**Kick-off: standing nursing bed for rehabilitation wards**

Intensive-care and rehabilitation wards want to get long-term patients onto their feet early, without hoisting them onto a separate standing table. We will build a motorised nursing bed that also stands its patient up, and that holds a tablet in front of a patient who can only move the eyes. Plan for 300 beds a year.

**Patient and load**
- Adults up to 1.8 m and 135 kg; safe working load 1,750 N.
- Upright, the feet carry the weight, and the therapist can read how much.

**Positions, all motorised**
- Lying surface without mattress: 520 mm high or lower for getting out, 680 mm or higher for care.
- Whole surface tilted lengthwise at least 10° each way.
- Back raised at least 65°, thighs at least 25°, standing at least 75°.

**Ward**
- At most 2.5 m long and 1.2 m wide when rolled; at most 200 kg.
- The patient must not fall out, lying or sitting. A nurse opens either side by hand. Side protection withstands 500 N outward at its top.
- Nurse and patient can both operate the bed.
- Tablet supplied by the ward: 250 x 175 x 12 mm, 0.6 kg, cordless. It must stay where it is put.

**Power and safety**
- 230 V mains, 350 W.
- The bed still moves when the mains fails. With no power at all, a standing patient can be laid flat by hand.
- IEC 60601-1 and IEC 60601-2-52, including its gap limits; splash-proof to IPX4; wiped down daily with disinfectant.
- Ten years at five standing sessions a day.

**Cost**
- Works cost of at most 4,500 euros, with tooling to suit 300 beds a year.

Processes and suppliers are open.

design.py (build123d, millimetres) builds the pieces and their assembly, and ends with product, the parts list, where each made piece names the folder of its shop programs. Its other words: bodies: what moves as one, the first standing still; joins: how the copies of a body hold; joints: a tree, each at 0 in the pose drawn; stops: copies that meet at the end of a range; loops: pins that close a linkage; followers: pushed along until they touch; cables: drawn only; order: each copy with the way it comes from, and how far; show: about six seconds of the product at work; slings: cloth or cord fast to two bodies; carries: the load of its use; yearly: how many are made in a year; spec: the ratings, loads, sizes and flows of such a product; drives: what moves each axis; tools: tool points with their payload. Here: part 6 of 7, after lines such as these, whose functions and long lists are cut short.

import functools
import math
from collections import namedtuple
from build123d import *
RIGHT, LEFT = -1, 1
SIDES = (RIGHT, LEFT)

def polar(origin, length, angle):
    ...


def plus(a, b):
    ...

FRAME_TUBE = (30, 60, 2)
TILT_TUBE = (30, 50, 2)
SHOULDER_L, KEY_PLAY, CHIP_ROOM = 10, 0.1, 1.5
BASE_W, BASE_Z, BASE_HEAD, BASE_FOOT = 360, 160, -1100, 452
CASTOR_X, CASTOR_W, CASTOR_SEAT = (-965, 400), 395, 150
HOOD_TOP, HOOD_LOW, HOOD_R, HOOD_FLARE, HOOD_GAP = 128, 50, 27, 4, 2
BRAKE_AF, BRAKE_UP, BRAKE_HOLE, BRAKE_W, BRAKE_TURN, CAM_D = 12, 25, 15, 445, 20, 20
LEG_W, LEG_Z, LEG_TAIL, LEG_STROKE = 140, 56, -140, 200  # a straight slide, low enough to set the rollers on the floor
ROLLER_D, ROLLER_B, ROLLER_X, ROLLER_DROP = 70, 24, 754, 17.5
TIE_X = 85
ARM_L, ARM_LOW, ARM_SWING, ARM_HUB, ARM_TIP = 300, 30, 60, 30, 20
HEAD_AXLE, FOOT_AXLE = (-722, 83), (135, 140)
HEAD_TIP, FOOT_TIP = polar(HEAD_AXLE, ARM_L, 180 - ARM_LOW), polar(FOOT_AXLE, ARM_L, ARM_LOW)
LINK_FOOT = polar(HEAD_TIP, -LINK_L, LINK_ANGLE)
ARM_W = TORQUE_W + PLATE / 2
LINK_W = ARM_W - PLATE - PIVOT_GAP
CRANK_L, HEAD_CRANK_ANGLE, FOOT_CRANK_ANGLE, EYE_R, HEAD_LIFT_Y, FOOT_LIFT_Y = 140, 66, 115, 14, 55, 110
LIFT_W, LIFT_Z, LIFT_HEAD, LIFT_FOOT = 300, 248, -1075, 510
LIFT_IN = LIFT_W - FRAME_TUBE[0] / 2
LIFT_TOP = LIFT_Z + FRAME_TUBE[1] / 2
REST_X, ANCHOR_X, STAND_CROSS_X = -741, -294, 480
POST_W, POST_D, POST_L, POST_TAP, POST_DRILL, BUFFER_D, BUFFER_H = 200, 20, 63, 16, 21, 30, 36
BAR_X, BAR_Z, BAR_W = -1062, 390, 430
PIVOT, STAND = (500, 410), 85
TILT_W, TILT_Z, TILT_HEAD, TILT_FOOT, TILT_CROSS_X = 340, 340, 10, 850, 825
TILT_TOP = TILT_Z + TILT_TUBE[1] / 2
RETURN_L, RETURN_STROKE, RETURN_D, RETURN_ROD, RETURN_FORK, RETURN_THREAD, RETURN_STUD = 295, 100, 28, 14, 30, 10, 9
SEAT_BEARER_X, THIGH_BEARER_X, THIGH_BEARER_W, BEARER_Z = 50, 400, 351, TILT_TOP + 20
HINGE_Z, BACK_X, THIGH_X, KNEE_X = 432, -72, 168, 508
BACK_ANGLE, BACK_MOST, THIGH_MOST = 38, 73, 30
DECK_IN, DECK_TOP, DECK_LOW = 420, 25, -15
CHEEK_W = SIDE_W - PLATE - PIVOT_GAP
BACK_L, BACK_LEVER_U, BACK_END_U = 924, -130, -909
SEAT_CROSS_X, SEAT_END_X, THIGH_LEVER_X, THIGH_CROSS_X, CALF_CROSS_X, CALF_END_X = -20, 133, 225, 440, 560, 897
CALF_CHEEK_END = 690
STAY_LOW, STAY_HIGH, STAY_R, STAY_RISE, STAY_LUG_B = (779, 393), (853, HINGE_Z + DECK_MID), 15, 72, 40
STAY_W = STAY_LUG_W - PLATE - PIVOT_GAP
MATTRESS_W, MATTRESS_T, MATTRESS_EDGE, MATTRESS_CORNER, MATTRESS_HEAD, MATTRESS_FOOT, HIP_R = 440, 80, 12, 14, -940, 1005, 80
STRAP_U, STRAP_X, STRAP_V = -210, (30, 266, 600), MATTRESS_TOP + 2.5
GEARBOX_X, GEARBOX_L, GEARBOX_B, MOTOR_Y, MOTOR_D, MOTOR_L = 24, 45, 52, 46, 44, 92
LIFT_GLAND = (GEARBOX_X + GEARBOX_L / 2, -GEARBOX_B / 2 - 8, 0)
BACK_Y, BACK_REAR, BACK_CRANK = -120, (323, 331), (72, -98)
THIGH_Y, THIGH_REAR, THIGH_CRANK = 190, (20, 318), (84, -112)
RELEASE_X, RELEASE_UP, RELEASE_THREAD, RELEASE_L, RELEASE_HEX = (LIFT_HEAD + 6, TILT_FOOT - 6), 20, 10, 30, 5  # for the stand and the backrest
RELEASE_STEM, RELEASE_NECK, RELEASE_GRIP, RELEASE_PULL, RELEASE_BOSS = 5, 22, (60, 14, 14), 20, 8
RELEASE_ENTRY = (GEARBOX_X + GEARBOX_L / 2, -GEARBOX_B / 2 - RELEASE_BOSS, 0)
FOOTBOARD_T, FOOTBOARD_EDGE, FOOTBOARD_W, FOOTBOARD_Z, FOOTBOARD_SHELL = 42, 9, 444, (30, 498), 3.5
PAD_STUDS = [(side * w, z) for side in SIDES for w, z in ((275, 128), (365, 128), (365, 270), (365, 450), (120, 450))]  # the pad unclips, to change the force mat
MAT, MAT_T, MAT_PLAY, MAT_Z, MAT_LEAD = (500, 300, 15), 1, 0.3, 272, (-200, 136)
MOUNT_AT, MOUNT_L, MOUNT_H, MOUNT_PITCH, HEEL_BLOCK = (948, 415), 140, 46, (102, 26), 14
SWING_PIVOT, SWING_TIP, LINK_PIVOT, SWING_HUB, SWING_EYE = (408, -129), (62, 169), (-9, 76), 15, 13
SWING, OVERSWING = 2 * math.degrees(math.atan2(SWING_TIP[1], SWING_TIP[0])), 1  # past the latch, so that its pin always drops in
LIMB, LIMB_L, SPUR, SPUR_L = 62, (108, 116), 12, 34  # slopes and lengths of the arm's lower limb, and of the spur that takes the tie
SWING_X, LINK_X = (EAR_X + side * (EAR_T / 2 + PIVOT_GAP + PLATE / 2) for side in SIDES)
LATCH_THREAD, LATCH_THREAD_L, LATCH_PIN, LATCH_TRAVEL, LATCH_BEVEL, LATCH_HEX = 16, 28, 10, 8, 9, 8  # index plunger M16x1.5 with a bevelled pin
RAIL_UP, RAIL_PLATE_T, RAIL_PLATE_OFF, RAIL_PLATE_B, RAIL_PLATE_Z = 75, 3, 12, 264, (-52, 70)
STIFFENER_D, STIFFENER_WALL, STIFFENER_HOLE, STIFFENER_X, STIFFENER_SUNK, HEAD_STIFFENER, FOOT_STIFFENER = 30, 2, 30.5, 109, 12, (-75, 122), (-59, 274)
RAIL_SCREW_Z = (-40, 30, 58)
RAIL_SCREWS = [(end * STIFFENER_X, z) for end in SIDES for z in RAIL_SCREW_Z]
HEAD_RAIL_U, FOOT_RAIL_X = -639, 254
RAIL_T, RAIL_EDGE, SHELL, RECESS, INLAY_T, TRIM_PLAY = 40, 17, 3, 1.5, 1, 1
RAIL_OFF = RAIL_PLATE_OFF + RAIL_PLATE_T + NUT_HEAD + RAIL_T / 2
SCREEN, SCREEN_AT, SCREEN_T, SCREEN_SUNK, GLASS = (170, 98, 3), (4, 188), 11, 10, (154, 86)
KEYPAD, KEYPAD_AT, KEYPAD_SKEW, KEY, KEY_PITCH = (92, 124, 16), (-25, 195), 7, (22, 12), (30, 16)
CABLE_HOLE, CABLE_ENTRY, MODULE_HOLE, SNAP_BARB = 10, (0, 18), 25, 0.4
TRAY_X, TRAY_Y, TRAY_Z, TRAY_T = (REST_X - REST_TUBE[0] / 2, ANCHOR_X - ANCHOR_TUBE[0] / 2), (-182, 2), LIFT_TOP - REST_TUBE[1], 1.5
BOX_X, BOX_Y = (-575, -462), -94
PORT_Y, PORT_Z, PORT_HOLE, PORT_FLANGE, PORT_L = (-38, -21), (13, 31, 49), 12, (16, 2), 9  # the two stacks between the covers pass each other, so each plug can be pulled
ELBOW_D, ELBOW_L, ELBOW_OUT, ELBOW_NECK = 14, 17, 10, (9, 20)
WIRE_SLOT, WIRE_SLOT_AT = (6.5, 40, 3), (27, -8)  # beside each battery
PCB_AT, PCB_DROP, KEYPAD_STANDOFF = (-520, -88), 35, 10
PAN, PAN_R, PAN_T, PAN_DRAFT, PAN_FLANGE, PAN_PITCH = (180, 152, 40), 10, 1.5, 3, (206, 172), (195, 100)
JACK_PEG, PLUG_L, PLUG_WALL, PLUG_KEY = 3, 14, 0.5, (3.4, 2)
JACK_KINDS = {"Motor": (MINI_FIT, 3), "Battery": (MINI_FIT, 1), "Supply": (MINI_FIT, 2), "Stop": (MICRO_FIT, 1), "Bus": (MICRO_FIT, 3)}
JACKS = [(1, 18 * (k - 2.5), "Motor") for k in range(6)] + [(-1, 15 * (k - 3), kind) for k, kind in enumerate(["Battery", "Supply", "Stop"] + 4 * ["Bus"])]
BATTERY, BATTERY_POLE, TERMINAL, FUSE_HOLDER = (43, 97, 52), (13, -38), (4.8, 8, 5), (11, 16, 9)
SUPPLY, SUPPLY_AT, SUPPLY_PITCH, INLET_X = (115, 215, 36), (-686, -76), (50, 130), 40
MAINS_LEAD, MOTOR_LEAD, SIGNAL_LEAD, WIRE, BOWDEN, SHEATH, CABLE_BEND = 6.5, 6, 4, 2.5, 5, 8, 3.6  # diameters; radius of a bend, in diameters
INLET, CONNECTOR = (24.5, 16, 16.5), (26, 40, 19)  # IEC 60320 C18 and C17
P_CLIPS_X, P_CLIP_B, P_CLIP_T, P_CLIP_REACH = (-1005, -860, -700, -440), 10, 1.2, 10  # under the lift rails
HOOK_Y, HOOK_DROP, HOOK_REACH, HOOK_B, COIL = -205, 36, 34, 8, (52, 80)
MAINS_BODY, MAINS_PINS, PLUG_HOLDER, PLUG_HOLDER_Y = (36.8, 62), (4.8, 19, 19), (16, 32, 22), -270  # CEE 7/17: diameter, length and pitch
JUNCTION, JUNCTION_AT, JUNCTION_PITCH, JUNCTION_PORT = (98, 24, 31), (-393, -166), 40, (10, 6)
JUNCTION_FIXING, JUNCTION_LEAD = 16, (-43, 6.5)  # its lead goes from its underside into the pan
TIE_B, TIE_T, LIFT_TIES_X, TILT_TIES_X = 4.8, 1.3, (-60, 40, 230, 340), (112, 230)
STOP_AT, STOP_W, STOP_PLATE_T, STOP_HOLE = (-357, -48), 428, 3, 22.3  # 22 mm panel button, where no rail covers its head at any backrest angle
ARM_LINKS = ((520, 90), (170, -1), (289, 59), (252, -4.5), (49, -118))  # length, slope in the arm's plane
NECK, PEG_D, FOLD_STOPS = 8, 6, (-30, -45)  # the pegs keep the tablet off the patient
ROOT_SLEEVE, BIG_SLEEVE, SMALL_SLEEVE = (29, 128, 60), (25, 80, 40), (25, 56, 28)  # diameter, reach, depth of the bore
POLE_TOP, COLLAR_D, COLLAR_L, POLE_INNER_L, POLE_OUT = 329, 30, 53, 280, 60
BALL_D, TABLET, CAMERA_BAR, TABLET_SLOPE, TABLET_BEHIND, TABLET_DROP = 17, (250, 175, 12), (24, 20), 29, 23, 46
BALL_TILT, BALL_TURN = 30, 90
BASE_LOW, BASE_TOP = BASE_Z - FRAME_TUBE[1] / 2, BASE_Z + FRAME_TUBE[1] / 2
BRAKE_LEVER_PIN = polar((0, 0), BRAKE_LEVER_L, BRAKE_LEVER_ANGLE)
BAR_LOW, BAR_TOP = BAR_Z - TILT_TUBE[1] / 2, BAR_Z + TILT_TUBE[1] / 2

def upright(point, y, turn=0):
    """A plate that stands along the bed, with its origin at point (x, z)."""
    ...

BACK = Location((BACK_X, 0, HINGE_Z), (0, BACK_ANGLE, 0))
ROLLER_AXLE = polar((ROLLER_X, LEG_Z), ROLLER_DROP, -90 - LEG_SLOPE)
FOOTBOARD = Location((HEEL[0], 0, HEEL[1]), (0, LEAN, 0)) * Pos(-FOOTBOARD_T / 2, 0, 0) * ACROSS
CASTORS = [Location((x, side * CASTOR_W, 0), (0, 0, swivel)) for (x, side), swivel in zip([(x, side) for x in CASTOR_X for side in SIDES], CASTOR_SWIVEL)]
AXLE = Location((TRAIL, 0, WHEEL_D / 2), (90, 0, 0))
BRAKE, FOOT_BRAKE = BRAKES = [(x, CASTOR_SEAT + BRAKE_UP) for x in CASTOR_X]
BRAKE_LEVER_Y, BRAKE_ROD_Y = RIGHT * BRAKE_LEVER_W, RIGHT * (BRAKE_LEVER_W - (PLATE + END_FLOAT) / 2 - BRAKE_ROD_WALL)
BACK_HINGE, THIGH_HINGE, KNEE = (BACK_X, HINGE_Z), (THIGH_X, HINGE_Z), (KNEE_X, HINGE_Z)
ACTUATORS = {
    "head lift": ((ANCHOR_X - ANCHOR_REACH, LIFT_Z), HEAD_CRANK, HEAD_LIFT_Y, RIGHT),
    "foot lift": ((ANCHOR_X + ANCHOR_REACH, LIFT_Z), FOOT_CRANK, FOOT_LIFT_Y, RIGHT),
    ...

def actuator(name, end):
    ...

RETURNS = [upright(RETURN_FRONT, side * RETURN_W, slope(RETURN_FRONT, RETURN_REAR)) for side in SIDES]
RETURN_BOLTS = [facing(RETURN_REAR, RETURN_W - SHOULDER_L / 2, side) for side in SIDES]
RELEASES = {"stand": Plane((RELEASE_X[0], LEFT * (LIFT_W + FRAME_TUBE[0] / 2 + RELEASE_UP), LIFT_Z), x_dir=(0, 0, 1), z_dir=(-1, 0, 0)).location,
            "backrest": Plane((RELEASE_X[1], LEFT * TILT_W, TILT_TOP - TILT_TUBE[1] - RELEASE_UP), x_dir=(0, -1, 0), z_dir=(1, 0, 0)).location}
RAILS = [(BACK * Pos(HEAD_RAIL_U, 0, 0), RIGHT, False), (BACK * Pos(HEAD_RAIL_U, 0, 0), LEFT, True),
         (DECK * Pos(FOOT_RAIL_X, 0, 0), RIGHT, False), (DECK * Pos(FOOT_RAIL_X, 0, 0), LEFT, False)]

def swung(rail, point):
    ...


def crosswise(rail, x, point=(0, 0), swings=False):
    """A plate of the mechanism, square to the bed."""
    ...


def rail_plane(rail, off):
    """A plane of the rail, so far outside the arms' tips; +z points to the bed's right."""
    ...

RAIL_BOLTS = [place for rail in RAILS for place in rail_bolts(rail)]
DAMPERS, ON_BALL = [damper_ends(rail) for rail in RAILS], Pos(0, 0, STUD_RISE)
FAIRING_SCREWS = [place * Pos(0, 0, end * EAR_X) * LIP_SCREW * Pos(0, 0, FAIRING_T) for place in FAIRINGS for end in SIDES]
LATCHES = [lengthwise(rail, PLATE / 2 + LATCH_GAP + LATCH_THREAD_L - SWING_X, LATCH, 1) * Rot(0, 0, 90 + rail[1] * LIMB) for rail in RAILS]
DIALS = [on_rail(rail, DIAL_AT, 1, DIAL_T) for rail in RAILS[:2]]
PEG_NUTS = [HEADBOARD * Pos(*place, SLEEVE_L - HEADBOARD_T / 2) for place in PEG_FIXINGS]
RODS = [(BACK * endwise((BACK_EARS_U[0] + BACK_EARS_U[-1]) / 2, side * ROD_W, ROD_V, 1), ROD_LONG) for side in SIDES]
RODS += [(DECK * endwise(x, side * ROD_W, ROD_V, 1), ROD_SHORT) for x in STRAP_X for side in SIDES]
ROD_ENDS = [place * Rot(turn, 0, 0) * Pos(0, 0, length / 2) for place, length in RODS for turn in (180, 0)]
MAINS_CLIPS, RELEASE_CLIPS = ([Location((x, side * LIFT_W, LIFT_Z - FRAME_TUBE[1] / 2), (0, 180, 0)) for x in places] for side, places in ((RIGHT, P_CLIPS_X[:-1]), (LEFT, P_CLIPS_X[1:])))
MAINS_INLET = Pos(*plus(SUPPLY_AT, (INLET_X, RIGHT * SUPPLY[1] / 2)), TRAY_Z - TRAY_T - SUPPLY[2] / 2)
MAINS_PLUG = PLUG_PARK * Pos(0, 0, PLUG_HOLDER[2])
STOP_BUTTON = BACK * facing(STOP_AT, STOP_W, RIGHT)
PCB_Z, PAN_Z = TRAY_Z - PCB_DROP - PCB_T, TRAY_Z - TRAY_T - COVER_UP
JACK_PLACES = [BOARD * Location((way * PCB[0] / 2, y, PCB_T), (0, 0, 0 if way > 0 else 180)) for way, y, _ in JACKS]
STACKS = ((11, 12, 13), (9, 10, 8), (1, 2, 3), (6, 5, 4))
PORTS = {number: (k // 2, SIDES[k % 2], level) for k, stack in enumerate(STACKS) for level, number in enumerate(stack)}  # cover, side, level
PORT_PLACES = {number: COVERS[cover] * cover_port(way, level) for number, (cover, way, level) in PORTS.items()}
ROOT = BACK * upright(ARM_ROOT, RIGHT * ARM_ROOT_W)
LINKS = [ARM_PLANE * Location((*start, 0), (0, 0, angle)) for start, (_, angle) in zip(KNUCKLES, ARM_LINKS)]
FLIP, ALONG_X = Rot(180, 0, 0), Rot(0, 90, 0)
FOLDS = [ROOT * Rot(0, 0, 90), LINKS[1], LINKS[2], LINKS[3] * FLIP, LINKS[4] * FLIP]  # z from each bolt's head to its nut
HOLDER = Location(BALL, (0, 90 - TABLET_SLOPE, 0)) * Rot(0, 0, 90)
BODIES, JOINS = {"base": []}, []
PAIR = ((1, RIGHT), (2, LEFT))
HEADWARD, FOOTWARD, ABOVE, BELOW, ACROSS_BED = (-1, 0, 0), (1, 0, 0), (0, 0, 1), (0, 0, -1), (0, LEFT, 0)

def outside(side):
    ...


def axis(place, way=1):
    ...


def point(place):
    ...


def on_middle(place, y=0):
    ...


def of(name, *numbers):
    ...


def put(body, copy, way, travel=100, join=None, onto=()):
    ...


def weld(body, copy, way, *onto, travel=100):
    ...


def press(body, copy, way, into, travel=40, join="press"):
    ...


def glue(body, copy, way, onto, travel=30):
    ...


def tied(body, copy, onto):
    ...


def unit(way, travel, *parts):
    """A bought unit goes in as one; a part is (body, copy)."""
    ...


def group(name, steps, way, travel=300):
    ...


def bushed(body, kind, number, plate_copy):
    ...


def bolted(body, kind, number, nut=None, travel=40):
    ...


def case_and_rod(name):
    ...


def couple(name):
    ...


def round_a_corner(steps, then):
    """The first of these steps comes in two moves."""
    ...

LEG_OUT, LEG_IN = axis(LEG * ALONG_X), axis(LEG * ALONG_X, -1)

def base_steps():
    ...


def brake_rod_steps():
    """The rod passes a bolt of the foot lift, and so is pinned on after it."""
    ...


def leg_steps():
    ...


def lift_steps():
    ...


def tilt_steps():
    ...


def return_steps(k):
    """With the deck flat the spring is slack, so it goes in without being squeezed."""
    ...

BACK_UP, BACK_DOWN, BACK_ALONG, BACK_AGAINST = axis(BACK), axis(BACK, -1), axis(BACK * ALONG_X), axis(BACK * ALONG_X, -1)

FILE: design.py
def deck_steps():
    """Each lug can be shifted 6 either way on its cap. The lugs are welded last, on a mandrel that is set to the finished cheeks which they mate with."""
    b, crosses = "backrest", [*of("Deck cross", 1, 2, 3), "Lever cross-1"]
    back = [put(b, "Back side-1", ABOVE), *[weld(b, cross, ACROSS_BED, "Back side-1") for cross in crosses], weld(b, "Back side-2", ACROSS_BED, *crosses),
            weld(b, "Back lever-1", BACK_DOWN, "Lever cross-1"), weld(b, "Stop plate-1", BACK_DOWN, "Back side-1")]
    for k, _ in PAIR:
        back += [weld(b, f"Side cap-{k}", BACK_ALONG, f"Back side-{k}"), weld(b, f"Rest beam-{k}", BACK_DOWN, *crosses[1:3]),
                 *[weld(b, ear, BACK_UP, f"Back side-{k}") for ear in of("Back ear", 3 * k - 2, 3 * k - 1, 3 * k)],
                 weld(b, f"Latch ear-{k}", BACK_DOWN, crosses[1]), *[weld(b, ear, BACK_DOWN, cross) for ear, cross in zip(of("Link ear", 2 * k - 1, 2 * k), crosses[1:])]]
    back += [weld(b, f"Hinge lug-{k}", BACK_ALONG, f"Side cap-{k}") for k, _ in PAIR]
    for k, side in PAIR:
        back += [bushed(b, "Deck", k, f"Hinge lug-{k}"), press(b, f"Side plug-{k}", BACK_AGAINST, f"Back side-{k}"),
                 press(b, f"Beam plug-{k}", BACK_AGAINST, f"Rest beam-{k}", 20), press(b, f"Beam plug-{2 + k}", BACK_ALONG, f"Rest beam-{k}", 20),
                 *[press(b, nut, outside(side), f"Back side-{k}", 20, "crimp") for nut in of("Tube nut", 1 + 2 * k, 2 + 2 * k)]]
    back += [unit(outside(RIGHT), 30, (b, "Stop collar-1"), ("stop button", "Stop head-1")), put(b, "Stop contacts-1", outside(LEFT), 30)]
    steps = group(b, back, ABOVE) + bolted("tilt frame", "Deck", 1, 1) + bolted("tilt frame", "Deck", 2, 2) + couple(b)

    b, crosses = "thigh", ("Thigh cross-1", "Knee cross-1")
    thigh = [put(b, "Thigh side-1", ABOVE), *[weld(b, cross, ACROSS_BED, "Thigh side-1") for cross in crosses], weld(b, "Thigh side-2", ACROSS_BED, *crosses), weld(b, "Thigh lever-1", BELOW, crosses[0])]
    for k, side in PAIR:
        thigh += [weld(b, f"Side cap-{2 + k}", HEADWARD, f"Thigh side-{k}"), weld(b, f"Side cap-{4 + k}", FOOTWARD, f"Thigh side-{k}"),
                  *[weld(b, ear, outside(side), f"Thigh side-{k}") for ear in of("Thigh ear", 2 * k - 1, 2 * k)]]
    thigh += [weld(b, f"Thigh lug-{k}", HEADWARD if k < 3 else FOOTWARD, f"Side cap-{2 + k}") for k in (1, 2, 3, 4)]
    steps += group(b, thigh, ABOVE) + bolted(b, "Deck", 3, 3) + bolted(b, "Deck", 4, 4) + round_a_corner(couple(b), (50, 0, 0))

    b, beams = "calf", of("Calf beam", 1, 2)
    calf = [put(b, "Calf cross-1", ABOVE), *[weld(b, beam, FOOTWARD, "Calf cross-1") for beam in beams], weld(b, "Calf end-1", FOOTWARD, *beams)]
    for k, side in PAIR:
        calf += [weld(b, f"Calf cheek-{k}", outside(side), "Calf cross-1"), *[weld(b, ear, outside(side), f"Calf cheek-{k}") for ear in of("Cheek ear", 2 * k + 3, 2 * k + 4)],
                 weld(b, f"Stay boss-{k}", outside(-side), f"Calf beam-{k}"), weld(b, f"Bracket mount-{k}", outside(side), "Calf end-1")]
    steps += group(b, calf + [bushed(b, "Deck", 4 + k, f"Calf cheek-{k}") for k, _ in PAIR], ABOVE)
    for k, side in PAIR:
        stay = f"stay {k}"
        steps += [*bolted("thigh", "Deck", 4 + k, 4 + k), *group(stay, [put(stay, f"Calf stay-{k}", ABOVE), *[bushed(stay, "Deck", first + k, f"Calf stay-{k}") for first in (6, 8)]], outside(-side), 60),
                  *bolted("tilt frame", "Deck", 6 + k, 6 + k), *bolted(b, "Deck", 8 + k)]
    return steps


def end_board_steps():
    b, studs = "calf", of("Pad stud", *range(1, len(PAD_STUDS) + 1))
    pad = [put(b, "Tread pad-1", ABOVE), *[weld(b, stud, axis(FOOTBOARD), "Tread pad-1") for stud in studs]]
    JOINS.extend([stud, "Footboard-1", "snap"] for stud in studs)
    board = [put(b, "Footboard-1", ABOVE), put(b, "Force mat-1", axis(FOOTBOARD, -1)), *group("tread pad", pad, axis(FOOTBOARD, -1), 30),
             press(b, "Footboard grommet-1", axis(FOOTBOARD * Rot(90, 0, 0)), "Footboard-1", 15, "snap")]
    for n, bar in enumerate(of("Tread bar", 1, 2, 3, 4), 1):
        board += group(f"tread bar {n}", [put(b, bar, ABOVE), *[weld(b, f"Tread plug-{4 * k - 4 + n}", outside(side), bar) for k, side in PAIR]], ACROSS_BED, 2 * FOOTBOARD_W)
    for k, side in PAIR:
        bracket = [put(b, f"Foot bracket-{k}", ABOVE), weld(b, f"Bracket foot-{k}", outside(-side), f"Foot bracket-{k}"),
                   *[weld(b, f"{name}-{k}", outside(side), f"Bracket foot-{k}") for name in ("Heel block", "Toe pad")]]
        board += [put(b, f"End gasket-{k}", outside(side), 30), *group(f"bracket {k}", bracket, outside(side), 60), *[put(b, copy, outside(side), 30) for copy in of("Tread screw", *range(4 * k - 3, 4 * k + 1))]]
    steps = group("footboard", board, FOOTWARD) + [put(b, copy, outside(side), 40) for k, side in PAIR for copy in of("Bracket screw", *range(5 * k - 4, 5 * k + 1))]
    b, fixings = "lift frame", range(1, len(PEG_NUTS) + 1)
    board = [put(b, "Headboard-1", ABOVE), *[put(b, nut, FOOTWARD, 60) for nut in of("Sleeve nut", *fixings)],
             *[put(b, copy, HEADWARD, 40) for copy in of("Headboard peg", 1, 2) + of("Peg screw", *fixings)]]
    return steps + group("headboard", board, ABOVE, 80) + [put(b, copy, HEADWARD, 30) for copy in of("Thumb screw", 1, 2)]


RAIL_NAMES = ("head rail right", "head rail left", "foot rail right", "foot rail left")
RAIL_DECKS = ("backrest", "backrest", "tilt frame", "tilt frame")
LINK_BODIES = (" link", " link 2")

def rail_steps(k):
    rail, b, deck, first = RAILS[k - 1], RAIL_NAMES[k - 1], RAIL_DECKS[k - 1], 8 * k - 8
    shell, hand, out, inward = b.capitalize() + "-1", b.split()[-1], outside(rail[1]), outside(-rail[1])
    swing, arms, ears = b + " arms", of("Swing arm", 2 * k - 1, 2 * k), of("Rail ear", 2 * k - 1, 2 * k)
    along, against = axis(rail[0] * ALONG_X), axis(rail[0] * ALONG_X, -1)
    fixings = range((k - 1) * len(RAIL_SCREWS) + 1, k * len(RAIL_SCREWS) + 1)
    moulded, under = [put(b, shell, ABOVE), weld(b, f"Head inlay-{k}" if k < 3 else f"Foot inlay-{k - 2}", out, shell)], axis(rail[0], -1)
    for n, nuts in zip((2 * k - 1, 2 * k), (fixings[:len(RAIL_SCREW_Z)], fixings[len(RAIL_SCREW_Z):])):
        tube = f"Head stiffener-{n}" if k < 3 else f"Foot stiffener-{n - 4}"
        moulded += [put(b, tube, under, FOOT_STIFFENER[1] - HEAD_STIFFENER[0]), *[put(b, copy, inward, 20, "crimp", [shell, tube]) for copy in of("Rivet nut", *nuts)],
                    press(b, f"Stiffener plug-{n}", under, tube)]
    if k < 3:
        front, back, screws = f"Keypad plate-{k}", f"Keypad nut plate-{k}", range(4 * k - 3, 4 * k + 1)
        nuts = [put(b, back, ABOVE), *[press(b, copy, outside(LEFT), back, 20) for copy in of("Keypad standoff", *screws)]]
        outer, inner = (front, back) if rail[1] == RIGHT else (back, front)
        moulded += [*[put(b, f"Keypad gasket-{2 * k - 2 + n}", outside(side), 20) for n, side in PAIR], *group(b + " nut plate", nuts, outside(LEFT), 30), put(b, front, outside(RIGHT), 20),
                    *[put(b, copy, outside(RIGHT), 40) for copy in of("Keypad screw", *screws)], glue(b, f"Nurse keypad {hand}-1", out, outer), glue(b, f"Patient keypad {hand}-1", inward, inner),
                    unit(out, 30, (b, f"Dial case-{k}"), (f"pendulum {k}", f"Dial pendulum-{k}"), (b, f"Dial lens-{k}"))]
        JOINS.append([f"Dial case-{k}", shell, "snap"])
    if k == 3:
        moulded += [put(b, "Screen gasket-1", out, 30), unit(out, 30, (b, "Screen case-1"), (b, "Screen glass-1")),
                    *[put(b, copy, inward, 40) for copy in of("Module washer", 1, 2, 3, 4) + of("Screen screw", 1, 2, 3, 4)], *[press(b, cap, inward, shell, 15) for cap in of("Screw cap", 1, 2, 3, 4)]]
    if k < 4:
        moulded.append(press(b, f"Rail grommet-{k}", inward, shell, 15, "snap"))
    cover = [put(b, f"Head rail cover-{k}" if k < 3 else f"Foot rail cover-{k - 2}", inward, 60), *[put(b, f"Rail cover screw-{n}", axis(FAIRING_SCREWS[n - 1]), 15) for n in (2 * k - 1, 2 * k)]]
    carrier = [put(b, f"Rail plate-{k}", ABOVE), *[weld(b, ear, inward, f"Rail plate-{k}") for ear in ears], weld(b, f"Damper boss-{k}", against, ears[0])]
    damper = [put(b + LINK_BODIES[0], f"Ball stud-{2 * k - 1}", against, 15), put(b, f"Ball stud-{2 * k}", against, 15),
              unit(against, 12, (b + " damper", f"Rail damper-{k}"), (b + " damper rod", f"Rail damper rod-{k}"))]
    frame = [put(swing, arms[0], ABOVE), weld(swing, f"Swing tie-{k}", along, arms[0]), weld(swing, arms[1], along, f"Swing tie-{k}"),
             *[bushed(swing, "Rail", first + n, arm) for arm, numbers in zip(arms, ((1, 5), (2, 6))) for n in numbers]]
    guides = []
    for n, suffix, guide in zip((3, 4), LINK_BODIES, of("Guide link", 2 * k - 1, 2 * k)):
        link = b + suffix
        guides += group(link, [put(link, guide, ABOVE), bushed(link, "Rail", first + n, guide), bushed(link, "Rail", first + n + 4, guide)], out, 150) + bolted(deck, "Rail", first + n, travel=25)
    latch = [unit(along, 30, (deck, f"Latch body-{k}"), (b + " latch", f"Latch pin-{k}")), put(deck, f"Latch nut-{k}", against, 30)]
    return [*[put(deck, copy, against, 20) for copy in of("Stop screw", 2 * k - 1, 2 * k)],
            *group(swing, frame, out, 150), *bolted(deck, "Rail", first + 1), *bolted(deck, "Rail", first + 2), *guides,
            *group(b + " latch", latch, along, 30),
            *group(b, moulded + group(b + " carrier", carrier, inward, 60) + [put(b, copy, inward, 30) for copy in of("Rail screw", *fixings)] + cover, out, 100),
            *[step for n in (5, 6) for step in round_a_corner(bolted(b, "Rail", first + n), [250 * part for part in under])],
            *[step for n in (7, 8) for step in bolted(b, "Rail", first + n)], *damper]


SECTIONS = (("backrest", "Back", BACK_UP), ("tilt frame", "Seat", ABOVE), ("thigh", "Thigh", ABOVE), ("calf", "Calf", ABOVE))


def board_steps():
    screws = [of("Board screw", *range(1, 7)) + of("Board bolt", 1, 2), of("Board screw", 7, 8, 9, 10), of("Board screw", 11, 12) + of("Board bolt", 3, 4), of("Board screw", 13, 14, 15, 16)]
    return [step for (b, name, way), own in zip(SECTIONS, screws) for step in (put(b, f"{name} board-1", way), *[put(b, copy, way, 30) for copy in own])]


SLEEVES = [["Back cover-1", "backrest", "tilt frame"], ["Seat cover-1", "tilt frame", "thigh"], ["Calf cover-1", "thigh", "calf"]]


def mattress_steps():
    """The cores are pushed into the sleeves from the head end on, and stuck to their undersides; then the two seams are closed."""
    (back, seat, thigh, calf), sleeves = [f"{name} core-1" for _, name, _ in SECTIONS], [sleeve for sleeve, *_ in SLEEVES]
    filled = [put("backrest", back, BACK_UP), put("tilt frame", seat, ABOVE), {"put": put("backrest", sleeves[0], ABOVE, join="glue", onto=[back, seat])["put"], "along": back},
              glue("tilt frame", sleeves[1], FOOTWARD, seat, THIGH_X), glue("thigh", thigh, FOOTWARD, sleeves[1], STRAP_X[1]), put("calf", calf, FOOTWARD),
              put("thigh", sleeves[2], FOOTWARD, MATTRESS_FOOT - THIGH_X, "glue", [thigh, calf])]
    JOINS.extend([*pair, "sew"] for pair in zip(sleeves, sleeves[1:]))
    steps = group("mattress", filled, ABOVE, 200)
    for k, ((b, name, _), sleeve) in enumerate(zip(SECTIONS, sleeves + sleeves[-1:])):
        for tape in of("Mattress tape", 2 * k + 1, 2 * k + 2):
            steps.append(tied(b, tape, f"{name} board-1"))
            JOINS.append([tape, sleeve, "sew"])
    return steps


def strap_steps():
    """Each half's loop is sewn on the bench, and laid between its ears; then the rod goes through."""
    steps = []
    for k, ((b, _, up), way) in enumerate(zip(SECTIONS, (BACK_AGAINST, HEADWARD, FOOTWARD, FOOTWARD)), 1):
        for half, patch, n in (("Under", 2 * k - 1, 2 * k), ("Over", 2 * k, 2 * k - 1)):
            strap, rod = f"{half} strap-{k}", f"Long rod-{n}" if k == 1 else f"Short rod-{n - 2}"
            steps += [*group(f"{half.lower()} strap {k}", [put(b, strap, up), press(b, f"Strap patch-{patch}", up, strap, 20, "sew")], up, 100), press(b, rod, way, strap, RODS[n - 1][1], "tie")]
            steps += [put(b, f"Rod {name}-{end}", axis(ROD_ENDS[end - 1]), 15) for end in (2 * n - 1, 2 * n) for name in ("washer", "screw")]
    return steps


def lead_steps():
    b = "lift frame"
    clips = of("Mains clip", *range(1, len(MAINS_CLIPS) + 1)) + of("Release clip", *range(1, len(RELEASE_CLIPS) + 1))
    return [press(b, "Mains connector-1", outside(RIGHT), "Power supply-1", 25), put(b, "Plug holder-1", BELOW, 30),
            put(b, f"Clip screw-{len(clips) + 1}", BELOW, 30), press(b, "Mains plug-1", BELOW, "Plug holder-1", 20),
            *[put(b, copy, BELOW, 15) for k, clip in enumerate(clips, 1) for copy in (clip, f"Clip screw-{k}")]]


ARM_BODIES = ("backrest", "pole", "pole slider", "short link", "upper arm", "forearm", "ball stem")
FOLD_PIECES = (("Root washer-1", "Arm clamp-1"), ("Small washer-1", "Short link-1"), ("Big washer-1", "Short link-1"), ("Big washer-2", "Big knuckle-2"), ("Small washer-2", "Small knuckle-2"))


def tablet_arm_steps():
    def fold(k, body, way, link):
        """The friction washer, the next link, and the screw and nut that press them together; they turn with the body that holds the nut."""
        near, screws = axis(FOLDS[k], way), [f"{name}-{k + 1}" for name in ("Large washer", "Spring stack", "Fold screw")] if k < 3 else [f"Knuckle screw-{k - 2}"]
        return [put(body, FOLD_PIECES[k][0], near, 20), *link(near), put(body, f"Arm nut-{k + 1}", axis(FOLDS[k]), 20), *[put(body, copy, axis(FOLDS[k], -1), 30) for copy in screws]]

    def tube_link(body, k, start, tube, end):
        along = axis(LINKS[k] * ALONG_X)
        return lambda way: group(body, [put(body, start, ABOVE), glue(body, tube, along, start, 60), glue(body, end, along, tube, 60)], way, 40)

    up = axis(LINKS[0] * ALONG_X)
    pole = [put("pole", "Root knuckle-1", ABOVE), unit(up, 80, ("pole", "Pole-1"), ("pole slider", "Pole slider-1")), glue("pole slider", "Small knuckle-1", up, "Pole slider-1", 50)]
    JOINS.append(["Pole-1", "Root knuckle-1", "glue"])
    steps = [put("backrest", "Arm clamp-1", ABOVE), *[press("backrest", copy, outside(RIGHT), "Arm clamp-1", 25) for copy in of("Clamp sleeve", 1, 2)],
             *fold(0, "pole", 1, lambda way: group("pole", pole, way, 40)),
             *fold(1, "pole slider", -1, lambda way: [put("short link", "Short link-1", way, 40)]),
             *fold(2, "upper arm", 1, tube_link("upper arm", 2, "Big knuckle-1", "Upper tube-1", "Big knuckle-2")),
             *fold(3, "forearm", 1, tube_link("forearm", 3, "Big knuckle-3", "Fore tube-1", "Small knuckle-2")),
             *fold(4, "ball stem", 1, lambda way: [unit(way, 60, ("ball stem", "Ball stem-1"), ("tablet", "Tablet holder-1"))])]
    return [*group("tablet arm", steps, outside(RIGHT), 60), *[put("backrest", copy, outside(RIGHT), 50) for copy in of("Clamp screw", 1, 2)],
            press("tablet", "Tablet-1", outside(RIGHT), "Tablet holder-1", TABLET[0], "clamp")]


def tie_steps():
    frames = (("lift frame", "Lift", of("Lift rail", 1, 2), len(LIFT_TIES_X)), ("tilt frame", "Tilt", ("Tilt rail right-1", "Tilt rail left-1"), len(TILT_TIES_X)))
    return [tied(b, f"{name} cable tie-{k + 1}", rails[k // each]) for b, name, rails, each in frames for k in range(2 * each)]


ORDER = [*base_steps(), *leg_steps(), *lift_steps(), *brake_rod_steps(), *tilt_steps(), *return_steps(1), *return_steps(2), *deck_steps(), *tie_steps(), *lead_steps(), *end_board_steps(),
         *board_steps(), *mattress_steps(), *strap_steps(), *tablet_arm_steps(), *[step for k in (1, 2, 3, 4) for step in rail_steps(k)]]

# ---- Joints

TO_LEFT, TO_RIGHT = [0, LEFT, 0], [0, RIGHT, 0]
STANDING = {"head lift": ARM_SWING, "foot lift": ARM_SWING, "leg": LEG_STROKE}
LOW, FLAT = dict.fromkeys(ACTUATORS, 0), {**STANDING, "backrest": -BACK_ANGLE}


def hinge(name, on, moves, at, about, span=None, **more):
    return {"name": name, "type": "hinge", "on": on, "moves": moves, "at": at, "axis": about, **({"range": list(span)} if span else {}), **more}


def slide(name, on, moves, at, along, span=None, **more):
    return {**hinge(name, on, moves, at, along, span, **more), "type": "slide"}


JOINTS = [
    slide("leg", "base", "leg", on_middle((ROLLER_X, LEG_Z)), LEG_OUT, (0, LEG_STROKE)),
    hinge("foot arm", "base", "foot arm", on_middle(FOOT_TIP), TO_LEFT),
    hinge("foot lift", "foot arm", "lift frame", on_middle(FOOT_AXLE), TO_RIGHT, (0, ARM_SWING), after={"head lift": 0}),  # either lift alone tilts the bed by 12 degrees;
    hinge("head lift", "lift frame", "head arm", on_middle(HEAD_AXLE), TO_RIGHT, (0, ARM_SWING), after={"foot lift": 0}),  # run together they raise it
    hinge("stand", "lift frame", "tilt frame", on_middle(PIVOT), TO_LEFT, (0, STAND), after=FLAT),  # the controller keeps to this order
    hinge("backrest", "tilt frame", "backrest", on_middle(BACK_HINGE), TO_LEFT, (-BACK_ANGLE, BACK_MOST - BACK_ANGLE)),
    hinge("thigh", "tilt frame", "thigh", on_middle(THIGH_HINGE), TO_RIGHT, (0, THIGH_MOST)),
    hinge("knee", "thigh", "calf", on_middle(KNEE), TO_LEFT),
    hinge("brake", "base", "brake", on_middle(BRAKE), TO_RIGHT, (0, BRAKE_TURN), holds_by=["Castor cam-1", "Castor stem-1"]),
    hinge("brake rod", "brake", "brake rod", on_middle(plus(BRAKE, BRAKE_LEVER_PIN), BRAKE_LEVER_Y), TO_LEFT),
    hinge("foot brake", "base", "foot brake", on_middle(FOOT_BRAKE), TO_RIGHT),
    slide("stop button", "backrest", "stop button", point(STOP_BUTTON), axis(STOP_BUTTON, -1), (0, 5), holds_by=["Stop head-1", "Stop collar-1"]),
]
LOOPS, STOPS = [{"between": ["brake rod", "foot brake"], "at": on_middle(plus(FOOT_BRAKE, BRAKE_LEVER_PIN), BRAKE_LEVER_Y), "axis": TO_LEFT}], []
for k, side in PAIR:
    JOINTS += [hinge(f"lift link {k}", "base", f"lift link {k}", on_middle(LINK_FOOT, side * LINK_W), TO_LEFT),
               hinge(f"stay {k}", "tilt frame", f"stay {k}", on_middle(STAY_LOW, side * STAY_W), TO_RIGHT),
               hinge(f"roller {k}", "leg", f"roller {k}", on_middle(ROLLER_AXLE, side * LEG_W), TO_LEFT),
               hinge(f"pendulum {k}", RAIL_NAMES[k - 1], f"pendulum {k}", point(DIALS[k - 1]), TO_LEFT, slack=True)]
    LOOPS += [{"between": [f"lift link {k}", "head arm"], "at": on_middle(HEAD_TIP, side * LINK_W), "axis": TO_LEFT},
              {"between": [f"stay {k}", "calf"], "at": on_middle(STAY_HIGH, side * STAY_W), "axis": TO_LEFT}]
for k, castor in enumerate(CASTORS, 1):
    JOINTS += [hinge(f"castor {k}", "base", f"castor {k}", point(castor * Pos(0, 0, HOOD_TOP)), [0, 0, 1]), hinge(f"wheel {k}", f"castor {k}", f"wheel {k}", point(castor * AXLE), axis(castor * AXLE))]

# Actuators: the body at the rear pin and the body at the front pin
for name, rear_body, front_body in (("head lift", "lift frame", "head arm"), ("foot lift", "lift frame", "foot arm"), ("stand", "lift frame", "tilt frame"),
                                    ("backrest", "tilt frame", "backrest"), ("thigh", "tilt frame", "thigh"), ("leg", "base", "leg")):
    rear, front = actuator(name, 0), actuator(name, 1)
    JOINTS += [hinge(name + " actuator", rear_body, name + " actuator", point(rear), TO_LEFT), slide(name + " rod", name + " actuator", name + " rod", point(front), axis(rear * ALONG_X))]
    LOOPS.append({"between": [name + " rod", front_body], "at": point(front), "axis": TO_LEFT})

# Each return spring stays at full length until its link's slot ends on the bolt
FOLLOWERS = []
for k, (place, bolt) in enumerate(zip(RETURNS, RETURN_BOLTS), 1):
    spring, rod, along = f"return spring {k}", f"return rod {k}", axis(place * ALONG_X, -1)
    JOINTS += [hinge(rod, "tilt frame", rod, point(place), TO_LEFT), slide(spring, rod, spring, point(place), along, (0, RETURN_STROKE))]
    LOOPS.append({"between": [spring, "lift frame"], "type": "slot", "along": along, "at": point(bolt * Pos(0, 0, SHOULDER_L / 2)), "axis": TO_LEFT})
    FOLLOWERS.append({"joint": spring, "between": [f"Return link-{k}", f"Rail bolt-{len(RAIL_BOLTS) + k}"], "toward": -1})

# Without power or controller, a pulled handle frees its actuator's screw: the backrest sinks, and the return springs tip a standing bed back until it sinks too
for k, ((name, place), frame) in enumerate(zip(RELEASES.items(), ("lift frame", "tilt frame")), 1):
    JOINTS.append(slide(name + " release", frame, name + " release", point(place), axis(place), (0, RELEASE_PULL), holds_by=[f"Release handle-{k}", f"Release body-{k}"]))

# Rails swing on two parallelograms; they click in when lifted, and come down once their latch is pulled
for k, (rail, name, deck) in enumerate(zip(RAILS, RAIL_NAMES, RAIL_DECKS), 1):
    about, tip, low = axis(crosswise(rail, 0)), swung(rail, SWING_TIP), -SWING if rail[2] else 0
    JOINTS += [slide(name + " latch", deck, name + " latch", point(LATCHES[k - 1]), axis(LATCHES[k - 1]), (0, LATCH_TRAVEL), holds_by=[f"Latch pin-{k}", f"Latch body-{k}"]),
               hinge(name, deck, name + " arms", point(crosswise(rail, 0)), about, (low, low + SWING + OVERSWING), after={name + " latch": LATCH_TRAVEL}, holds_by=[f"Latch pin-{k}", f"Swing arm-{2 * k - 1}"]),
               hinge(name + " top", name + " arms", name, point(crosswise(rail, 0, tip)), about)]
    for suffix, end in zip(LINK_BODIES, SIDES):
        JOINTS.append(hinge(name + suffix, deck, name + suffix, point(crosswise(rail, end * LINK_X, LINK_PIVOT)), about))
        LOOPS.append({"between": [name + suffix, name], "at": point(crosswise(rail, end * LINK_X, plus(tip, LINK_PIVOT))), "axis": about})
    foot, top = (end * ON_BALL for end in DAMPERS[k - 1])
    JOINTS += [hinge(name + " damper", name + LINK_BODIES[0], name + " damper", point(foot), about), slide(name + " damper rod", name + " damper", name + " damper rod", point(top), axis(foot * ALONG_X))]
    LOOPS.append({"between": [name + " damper rod", name], "type": "ball", "at": point(top), "axis": about})
    STOPS += [{"joint": name, "at": end, "between": [f"Swing arm-{2 * k}", f"Stop screw-{number}"]} for end, number in ((low + SWING + OVERSWING, 2 * k - 1), (low, 2 * k))]

# The tablet arm is set by hand, and held by its friction washers
FOLD_RANGES = ((FOLD_STOPS[0], 114), (-26, 208), (FOLD_STOPS[1], 74), (-70, 197), (-18, 205))
for k, (on, moves) in enumerate([ARM_BODIES[:2], *zip(ARM_BODIES[2:], ARM_BODIES[3:])]):
    JOINTS.append(hinge(moves + " fold", on, moves, point(FOLDS[k]), axis(LINKS[k] if k else ROOT), FOLD_RANGES[k], holds_by=list(FOLD_PIECES[k])))
JOINTS += [{**slide("pole", "pole", "pole slider", point(LINKS[0] * Pos(POLE_TOP, 0, 0)), axis(LINKS[0] * ALONG_X), (POLE_TOP + SMALL_SLEEVE[1] - ARM_LINKS[0][0], POLE_OUT), holds_by=["Pole slider-1", "Pole-1"]), "type": "turn-slide"},
           {**hinge("tablet", "ball stem", "tablet", point(HOLDER), axis(HOLDER), holds_by=["Tablet holder-1", "Ball stem-1"]), "type": "ball",
            "range": {"tilt": [-BALL_TILT, BALL_TILT], "lean": [-BALL_TILT, BALL_TILT], "turn": [-BALL_TURN, BALL_TURN]}}]


LOOM_Z, LOOM_W, LOOM_V, LOOM_LOW, LANE = LIFT_TOP + 4, LIFT_IN - 4, DECK_LOW - 4, LIFT_Z - 16, 7
OVER_BOARD, UNDER_PAN = TRAY_Z - 10, PAN_Z - PAN[2] - PAN_T - 6


def cable(d, finish, *runs):
    """A run is a body and the corners of the way on it; between two runs the cable hangs free, with slack for the joint."""
    through = []
    for body, *corners in runs:
        corners = [Vector(corner) for corner in corners]
        ways = [(end - start).normalized() for start, end in zip(corners, corners[1:])]
        marks = [(corners[0], ways[0])]
        for corner, before, after in zip(corners[1:], ways, ways[1:]):
            half = math.radians(before.get_angle(after)) / 2
            tangent, crown = CABLE_BEND * d * math.tan(half), CABLE_BEND * d * (1 / math.cos(half) - 1)
            marks += [(corner - before * tangent, before), (corner + (after - before).normalized() * crown, (before + after).normalized()), (corner + after * tangent, after)]
        through += [[body, [round(part, 4) for part in place], [round(part, 5) for part in way]] for place, way in marks + [(corners[-1], ways[-1])]]
    return {"d": d, "finish": finish, "through": through}


def at(frame, x=0, y=0, z=0):
    return point(frame * Pos(x, y, z))


def from_port(number):
    """Out of its plug toward the bed's left: behind the tray and down to the pan's underside or, from the last stack, over the head lift's gear case."""
    (x, y, z), level = at(PORT_PLACES[number], ELBOW_NECK[1], 0, PORT_FLANGE[1] + ELBOW_OUT), PORTS[number][2]
    if number in STACKS[-1]:
        aside, top = x - LANE * (level + 3), LOOM_Z + 2 + level * LANE / 2
        return [(x, y, z), (x, y + 30, z), (x - 2, TRAY_Y[1] - 30, (z + top) / 2), (aside, TRAY_Y[1] + 6, top), (aside, HEAD_LIFT_Y + 20, top - 12)]
    behind = TRAY_Y[1] + 6 + LANE * level
    return [(x, y, z), (x, behind, z), (x, behind, UNDER_PAN - LANE * level)]


def along_lift_frame(number, side, lane):
    """On to the lift rail's inner face, over the anchor cross and onto the rail. A lane is (aside, up) within the loom."""
    (aside, up), start = lane, from_port(number)
    (x, _, low), w, z = start[-1], side * (LOOM_W - aside), LOOM_Z + up
    return ["lift frame", *start, (x, side * POST_W, min(low, LOOM_LOW)), (x, w, LOOM_LOW + up), (ANCHOR_X - 95, w, LOOM_LOW + up), (ANCHOR_X - 40, w, z), (ANCHOR_X + 40, w, z), (ANCHOR_X + 160, w + side * 17, z)]


def from_board(number, aside=0):
    """Out of its plug, and up over the board's parts."""
    start, turn = (at(JACK_PLACES[number - 1], PLUG_L + reach, aside, JACK_KINDS[JACKS[number - 1][2]][0].height / 2) for reach in (0, 11))
    return [start, turn, (*turn[:2], OVER_BOARD)]


def socket_lead(number):
    """A flat lead from the board, up through the slot beside the battery and into its socket's side."""
    cover, way, level = PORTS[number]
    x, (_, y, z) = BOX_X[cover] + way * WIRE_SLOT_AT[0], at(PORT_PLACES[number], PORT_HOLE / 2 - 0.5)
    rise = y + 10 + 3 * level
    return cable(WIRE, "grey rubber", ["lift frame", *from_board(number), (x, rise, OVER_BOARD), (x, rise, z), (x, y, z)])


def to_battery(cover, way, reach=TERMINAL[1] / 2):
    """From under the tray to the terminal on that side."""
    slot, pole = (BOX_X[cover] + way * x for x in (WIRE_SLOT_AT[0], BATTERY_POLE[0]))
    rise, y, z = BOX_Y + WIRE_SLOT_AT[1] + WIRE_SLOT[1] / 2 - 4, BOX_Y + BATTERY_POLE[1], TRAY_Z + BATTERY[2] + TERMINAL[2] / 2
    return [(slot, rise, OVER_BOARD), (slot, rise, z), (slot, rise - 14, z), (pole, y + 14, z), (pole, y + reach, z)]


def over_pivot(number, side, lane):
    """Up the upright, across the standing pivot and under the thigh bearer."""
    (aside, up), w = lane, side * (LOOM_W + 17 - lane[0])
    lift = [*along_lift_frame(number, side, lane), (PIVOT[0] - 75 + aside, w, LOOM_Z + up), (PIVOT[0] - 24 + aside, w - side * 10, PIVOT[1] - 4 + up), (PIVOT[0] - 24 + aside, w - side * 40, PIVOT[1] - 4 + up)]
    return lift, ["tilt frame", (THIGH_BEARER_X + 25, w - side * 100, TILT_TOP - 11 + up)]


def along_tilt_frame(number, side, lane, end):
    """Then toward the head along the tilt rail's inner face, as far as end."""
    lift, tilt = over_pivot(number, side, lane)
    (_, w, z), x, rail = tilt[-1], THIGH_BEARER_X - 45 - lane[0], side * (TILT_W - 19 - lane[1])
    return lift, [*tilt, (x, w, z), (x, rail, z - lane[0]), (end, rail, z - lane[0])]


def gland(name, *lead):
    """The run on an actuator, whose corners count from its gland."""
    return [name + " actuator", *[at(actuator(name, 0), GEARBOX_X - 8 + x, MOTOR_Y + y, z) for x, y, z in (*lead, (0, 0, 0))]]


def to_backrest(number, side, lane):
    lift, tilt = along_tilt_frame(number, side, lane, SEAT_CROSS_X - 18)
    w = tilt[-1][1]
    return lift, [*tilt, (SEAT_CROSS_X - 18, w, HINGE_Z - 4), (BACK_X + 10, w, HINGE_Z - 4)], ["backrest", at(BACK, -50, w, -45)]


def into_rail(k, sunk, place):
    """From the arms' pivot along the foot-end arm to its tip, through the grommet and up inside the rail to the back of a module."""
    rail, name, x = RAILS[k - 1], RAIL_NAMES[k - 1], SWING_X - 22
    arm = [at(crosswise(rail, along, swung(rail, corner)), 0) for along, corner in ((x - 25, (0, 0)), (x, (0, 0)), (x, polar((0, 0), LIMB_L[0], LIMB)), (x, SWING_TIP), (x - 25, SWING_TIP))]
    inside = [((30, -RAIL_UP), 0), ((0, -RAIL_UP), 0), (CABLE_ENTRY, -4), (CABLE_ENTRY, RAIL_OFF), (place, RAIL_OFF - 5), (place, RAIL_OFF + RAIL_T / 2 - sunk)]
    return [name + " arms", *arm], [name, *[at(rail_plane(rail, off), *corner) for corner, off in inside]]


def head_rail_cable(number, k, side, lane):
    lift, tilt, back = to_backrest(number, side, lane)
    w, rail = tilt[-1][1], RAILS[k - 1]
    back += [at(BACK, BACK_LEVER_U + 25, w, LOOM_V), at(BACK, HEAD_RAIL_U, w, LOOM_V), at(crosswise(rail, 0), 0), at(crosswise(rail, 30), 0)]
    return cable(SIGNAL_LEAD, "black rubber", lift, tilt, back, *into_rail(k, RECESS, KEYPAD_AT))


def force_mat_cables(number, side, lane):
    """Across the thigh hinge and the knee, in a sheathed loop to the footboard's bracket, and up through the grommet to the mat."""
    lift, tilt = along_tilt_frame(number, side, lane, THIGH_X - 70)
    w, z, edge, pale = side * 250, HINGE_Z + LOOM_V, side * (DECK_IN - 12), "#d0d0c8 rubber"
    loop = [(CALF_CROSS_X + 30, edge, z), (CALF_CHEEK_END, edge, z + 38), (CALF_CHEEK_END + 95, side * CHEEK_W, z - 8), (CALF_CHEEK_END + 135, side * CHEEK_W, z - 8), (CALF_END_X - 30, side * DECK_IN, z)]
    return [cable(SIGNAL_LEAD, pale, lift, [*tilt, (THIGH_X - 70, w, z), (THIGH_X - 28, w, z), (THIGH_X - 16, w, z - 10)],
                  ["thigh", (THIGH_X + 22, w, z - 10), (THIGH_X + 34, w, z), (KNEE_X - 45, w, z), (KNEE_X - 35, w, z + 16)],
                  ["calf", (KNEE_X + 26, w, z + 10), (KNEE_X + 36, w, z), (CALF_CROSS_X + 30, w, z), *loop, (MOUNT_AT[0], side * DECK_IN, z),
                   at(FOOTBOARD, MAT_LEAD[0], 0), at(FOOTBOARD, MAT_LEAD[0], 2 * FOOTBOARD_Z[0]), at(FOOTBOARD, *MAT_LEAD, 4), at(FOOTBOARD, *MAT_LEAD, RECESS + MAT_T - FOOTBOARD_T / 2)]),
            cable(SHEATH, pale, ["calf", *loop])]


def in_clip(place, d, beyond=0):
    """So far toward the foot from a clip's eye."""
    return at(place, -beyond, P_CLIP_REACH, d / 2 + P_CLIP_T)

def release_cables():
    """The stand's runs along the left lift rail and over the stand cross; the backrest's under the left tilt rail and along the thigh bearer."""
    (stand, stand_end), (back, back_end) = (([at(place, 0, 0, -RELEASE_L - reach) for reach in (0, 30)], [name + " actuator", *[at(actuator(name, 0) * Pos(RELEASE_ENTRY), 0, -reach) for reach in (20, 0)]])
                                            for name, place in RELEASES.items())
    first, last = in_clip(RELEASE_CLIPS[0], BOWDEN, -30), in_clip(RELEASE_CLIPS[-1], BOWDEN, 30)
    w, face, cross = LIFT_W + 8, LIFT_W + FRAME_TUBE[0] / 2 + 4, STAND_CROSS_X - 25
    stand += [(first[0] - 60, stand[0][1], first[2]), first, last, (last[0] + 80, face, last[2]), (LIFT_TIES_X[0] - 140, face, LOOM_Z), (LIFT_TIES_X[0] - 70, w, LOOM_Z),
              (cross, w, LOOM_Z), (cross, 170, LOOM_Z - 8), (cross - 55, 110, LOOM_Z - 14)]
    w, x, under = TILT_W - 6, THIGH_BEARER_X - 12, TILT_TOP - TILT_TUBE[1] - 4
    back += [(RELEASE_X[1] - 130, w, under), (x, w, under), (x, w - 38, under), (x, w - 72, TILT_TOP - 5), (x, 20, TILT_TOP - 5), (BACK_REAR[0] - 30, -20, TILT_TOP - 5)]
    return [cable(BOWDEN, "black rubber", ["lift frame", *stand], stand_end), cable(BOWDEN, "black rubber", ["tilt frame", *back], back_end)]


def mains_lead():
    start, end = at(MAINS_INLET, 0, -CONNECTOR[1]), at(MAINS_PLUG, 0, 0, MAINS_BODY[1])
    last, top = in_clip(MAINS_CLIPS[0], MAINS_LEAD, -35), BAR_LOW - HOOK_DROP + MAINS_LEAD / 2
    x, inner, outer, low = BAR_X - HOOK_B - MAINS_LEAD / 2, HOOK_Y + COIL[0] / 2, HOOK_Y - COIL[0] / 2, top - COIL[1]
    far = x - 2 * HOOK_B
    coil = [(x + MAINS_LEAD, inner, low - 2 * MAINS_LEAD), (x, inner, top), (x, outer, top), (x, outer, low + 20), (far, inner, low), (far, inner, top), (far, outer, top), (far, outer, low), (*end[:2], low)]
    return cable(MAINS_LEAD, "black rubber", ["lift frame", start, (start[0], *last[1:]), last, *coil, end])


def box_cables():
    """Inside the covers and the pan, and from the supply to its socket."""
    wire, lead = functools.partial(cable, WIRE), plus(JUNCTION_AT, JUNCTION_LEAD)
    *feed, (x, y, z) = from_port(8)
    outlet = SUPPLY_AT[0] + INLET_X
    return [*[socket_lead(number) for number in sorted(PORTS)],
            wire("red rubber", ["lift frame", *from_board(7, -WIRE / 2), *to_battery(1, 1)]), wire("black rubber", ["lift frame", *from_board(7, WIRE / 2), *to_battery(0, -1)]),
            wire("blue rubber", ["lift frame", *reversed(to_battery(0, 1, FUSE_HOLDER[1] / 2)), (*plus(PCB_AT, (0, 2 * LANE)), OVER_BOARD), *to_battery(1, -1)]),
            wire("grey rubber", ["lift frame", *from_board(10, -WIRE), (*lead, OVER_BOARD), (*lead, TRAY_Z)]),
            cable(MOTOR_LEAD, "black rubber", ["lift frame", *feed, (x, y, z - LANE), (outlet, y, z - LANE), (outlet, y, TRAY_Z - TRAY_T - SUPPLY[2])])]


def lift_gland(name):
    return [name + " actuator", *[at(actuator(name, 0) * Pos(LIFT_GLAND), 0, -reach) for reach in (8, 0)]]


def cables():
    motor, signal = functools.partial(cable, MOTOR_LEAD, "black rubber"), functools.partial(cable, SIGNAL_LEAD, "black rubber")
    foot_arm, x, y = upright(FOOT_AXLE, RIGHT * (ARM_W + 8), ARM_LOW), CASTOR_X[1] - 30, RIGHT * (LEG_W - 24)
    lift, tilt = over_pivot(1, RIGHT, (0, 7))
    back_motor = motor(lift, [*tilt, (THIGH_BEARER_X - 20, *tilt[-1][1:])], gland("backrest", (-20, 0, 0)))
    stand = along_lift_frame(2, RIGHT, (7, 7))
    stand_motor = motor([*stand, (STAND_CROSS_X - 38, *stand[-1][1:]), (STAND_CROSS_X - 34, RIGHT * 230, LIFT_Z), (STAND_CROSS_X - 34, RIGHT * 104, LIFT_Z - 14)], gland("stand", (-14, 0, 0)))
    leg = along_lift_frame(3, RIGHT, (14, 7))
    leg_motor = motor([*leg, (FOOT_AXLE[0] - 160, *leg[-1][1:]), (FOOT_AXLE[0] - 100, RIGHT * (ARM_W + 12), LOOM_Z), (FOOT_AXLE[0] - 30, RIGHT * (ARM_W + 12), FOOT_AXLE[1] + 60)], ["foot arm", at(foot_arm, 70), at(foot_arm, ARM_L - 70)],
                      ["base", (x + 25, RIGHT * (ARM_W + 8), BASE_TOP + 45), (x, RIGHT * (ARM_W + 8), BASE_Z), (x, y, BASE_Z), (x - 80, y, LEG_Z), (TIE_X + 20, y, LEG_Z), (TIE_X + 20, y + 42, LEG_Z)], gland("leg", (-14, 0, 0)))
    lift, tilt = along_tilt_frame(4, LEFT, (0, 0), TILT_HEAD - 20)
    thigh_motor = motor(lift, [*tilt, (TILT_HEAD - 20, THIGH_Y + MOTOR_Y + 30, THIGH_REAR[1])], gland("thigh", (-14, 0, 0)))
    start, end, y = from_port(5), lift_gland("foot lift"), FOOT_LIFT_Y + 95
    foot_motor = motor(["lift frame", *start, (start[-1][0], y, LIFT_Z), (ANCHOR_X - 30, y, LOOM_Z + 2), (ANCHOR_X + 30, y, LOOM_Z + 2), (end[1][0], y, end[1][2]), (end[1][0], y - 25, end[1][2])], end)
    start, end, y = from_port(6), lift_gland("head lift"), HEAD_LIFT_Y + 95
    head_motor = motor(["lift frame", *start, (start[-1][0], y, LIFT_Z), (end[1][0], y, end[1][2]), (end[1][0], y - 25, end[1][2])], end)
    lift, tilt, back = to_backrest(9, RIGHT, (4, 0))
    stop = signal(lift, tilt, [*back, at(BACK, STOP_AT[0], tilt[-1][1], STOP_AT[1]), at(STOP_BUTTON, 0, 0, -STOP_PLATE_T - 42)])
    lift, tilt = along_tilt_frame(11, RIGHT, (12, 0), FOOT_RAIL_X)
    screen = signal(lift, [*tilt, (FOOT_RAIL_X, tilt[-1][1], HINGE_Z + SWING_PIVOT[1]), at(crosswise(RAILS[2], 0), 0), at(crosswise(RAILS[2], 30), 0)], *into_rail(3, SCREEN_SUNK, SCREEN_AT))
    keypads = [cable(WIRE, "grey rubber", [name, *[at(rail_plane(rail, RAIL_OFF + face * (RAIL_T / 2 - RECESS)), KEYPAD_AT[0], KEYPAD_AT[1] + 6) for face in SIDES]]) for name, rail in zip(RAIL_NAMES, RAILS[:2])]
    return [back_motor, stand_motor, leg_motor, thigh_motor, foot_motor, head_motor, *box_cables(), stop,
            head_rail_cable(10, 1, RIGHT, (8, 0)), screen, *force_mat_cables(12, RIGHT, (16, 0)), head_rail_cable(13, 2, LEFT, (7, 0)), *keypads, *release_cables(), mains_lead()]


def drive(joint, rated, speed):
    # Rated is the actuator's push on its lever where the load is greatest; the raised thigh gives 480 N m
    # Upright, the stand's lever is 95: the return springs keep its actuator in push, with 2.8 kN under a patient of 135 kg and 6.2 kN without one.
    # With his whole weight over the middle of the force mat it still pushes 1.3 kN, and its pull of 4000 N is left in reserve
    # The actuators have no brake, but lock themselves; peak is what they push before they stall and the controller cuts them
    return {"joint": joint, "by": case_and_rod(joint), "rated": rated, "peak": round(1.25 * rated), "speed": speed, "brake": True}
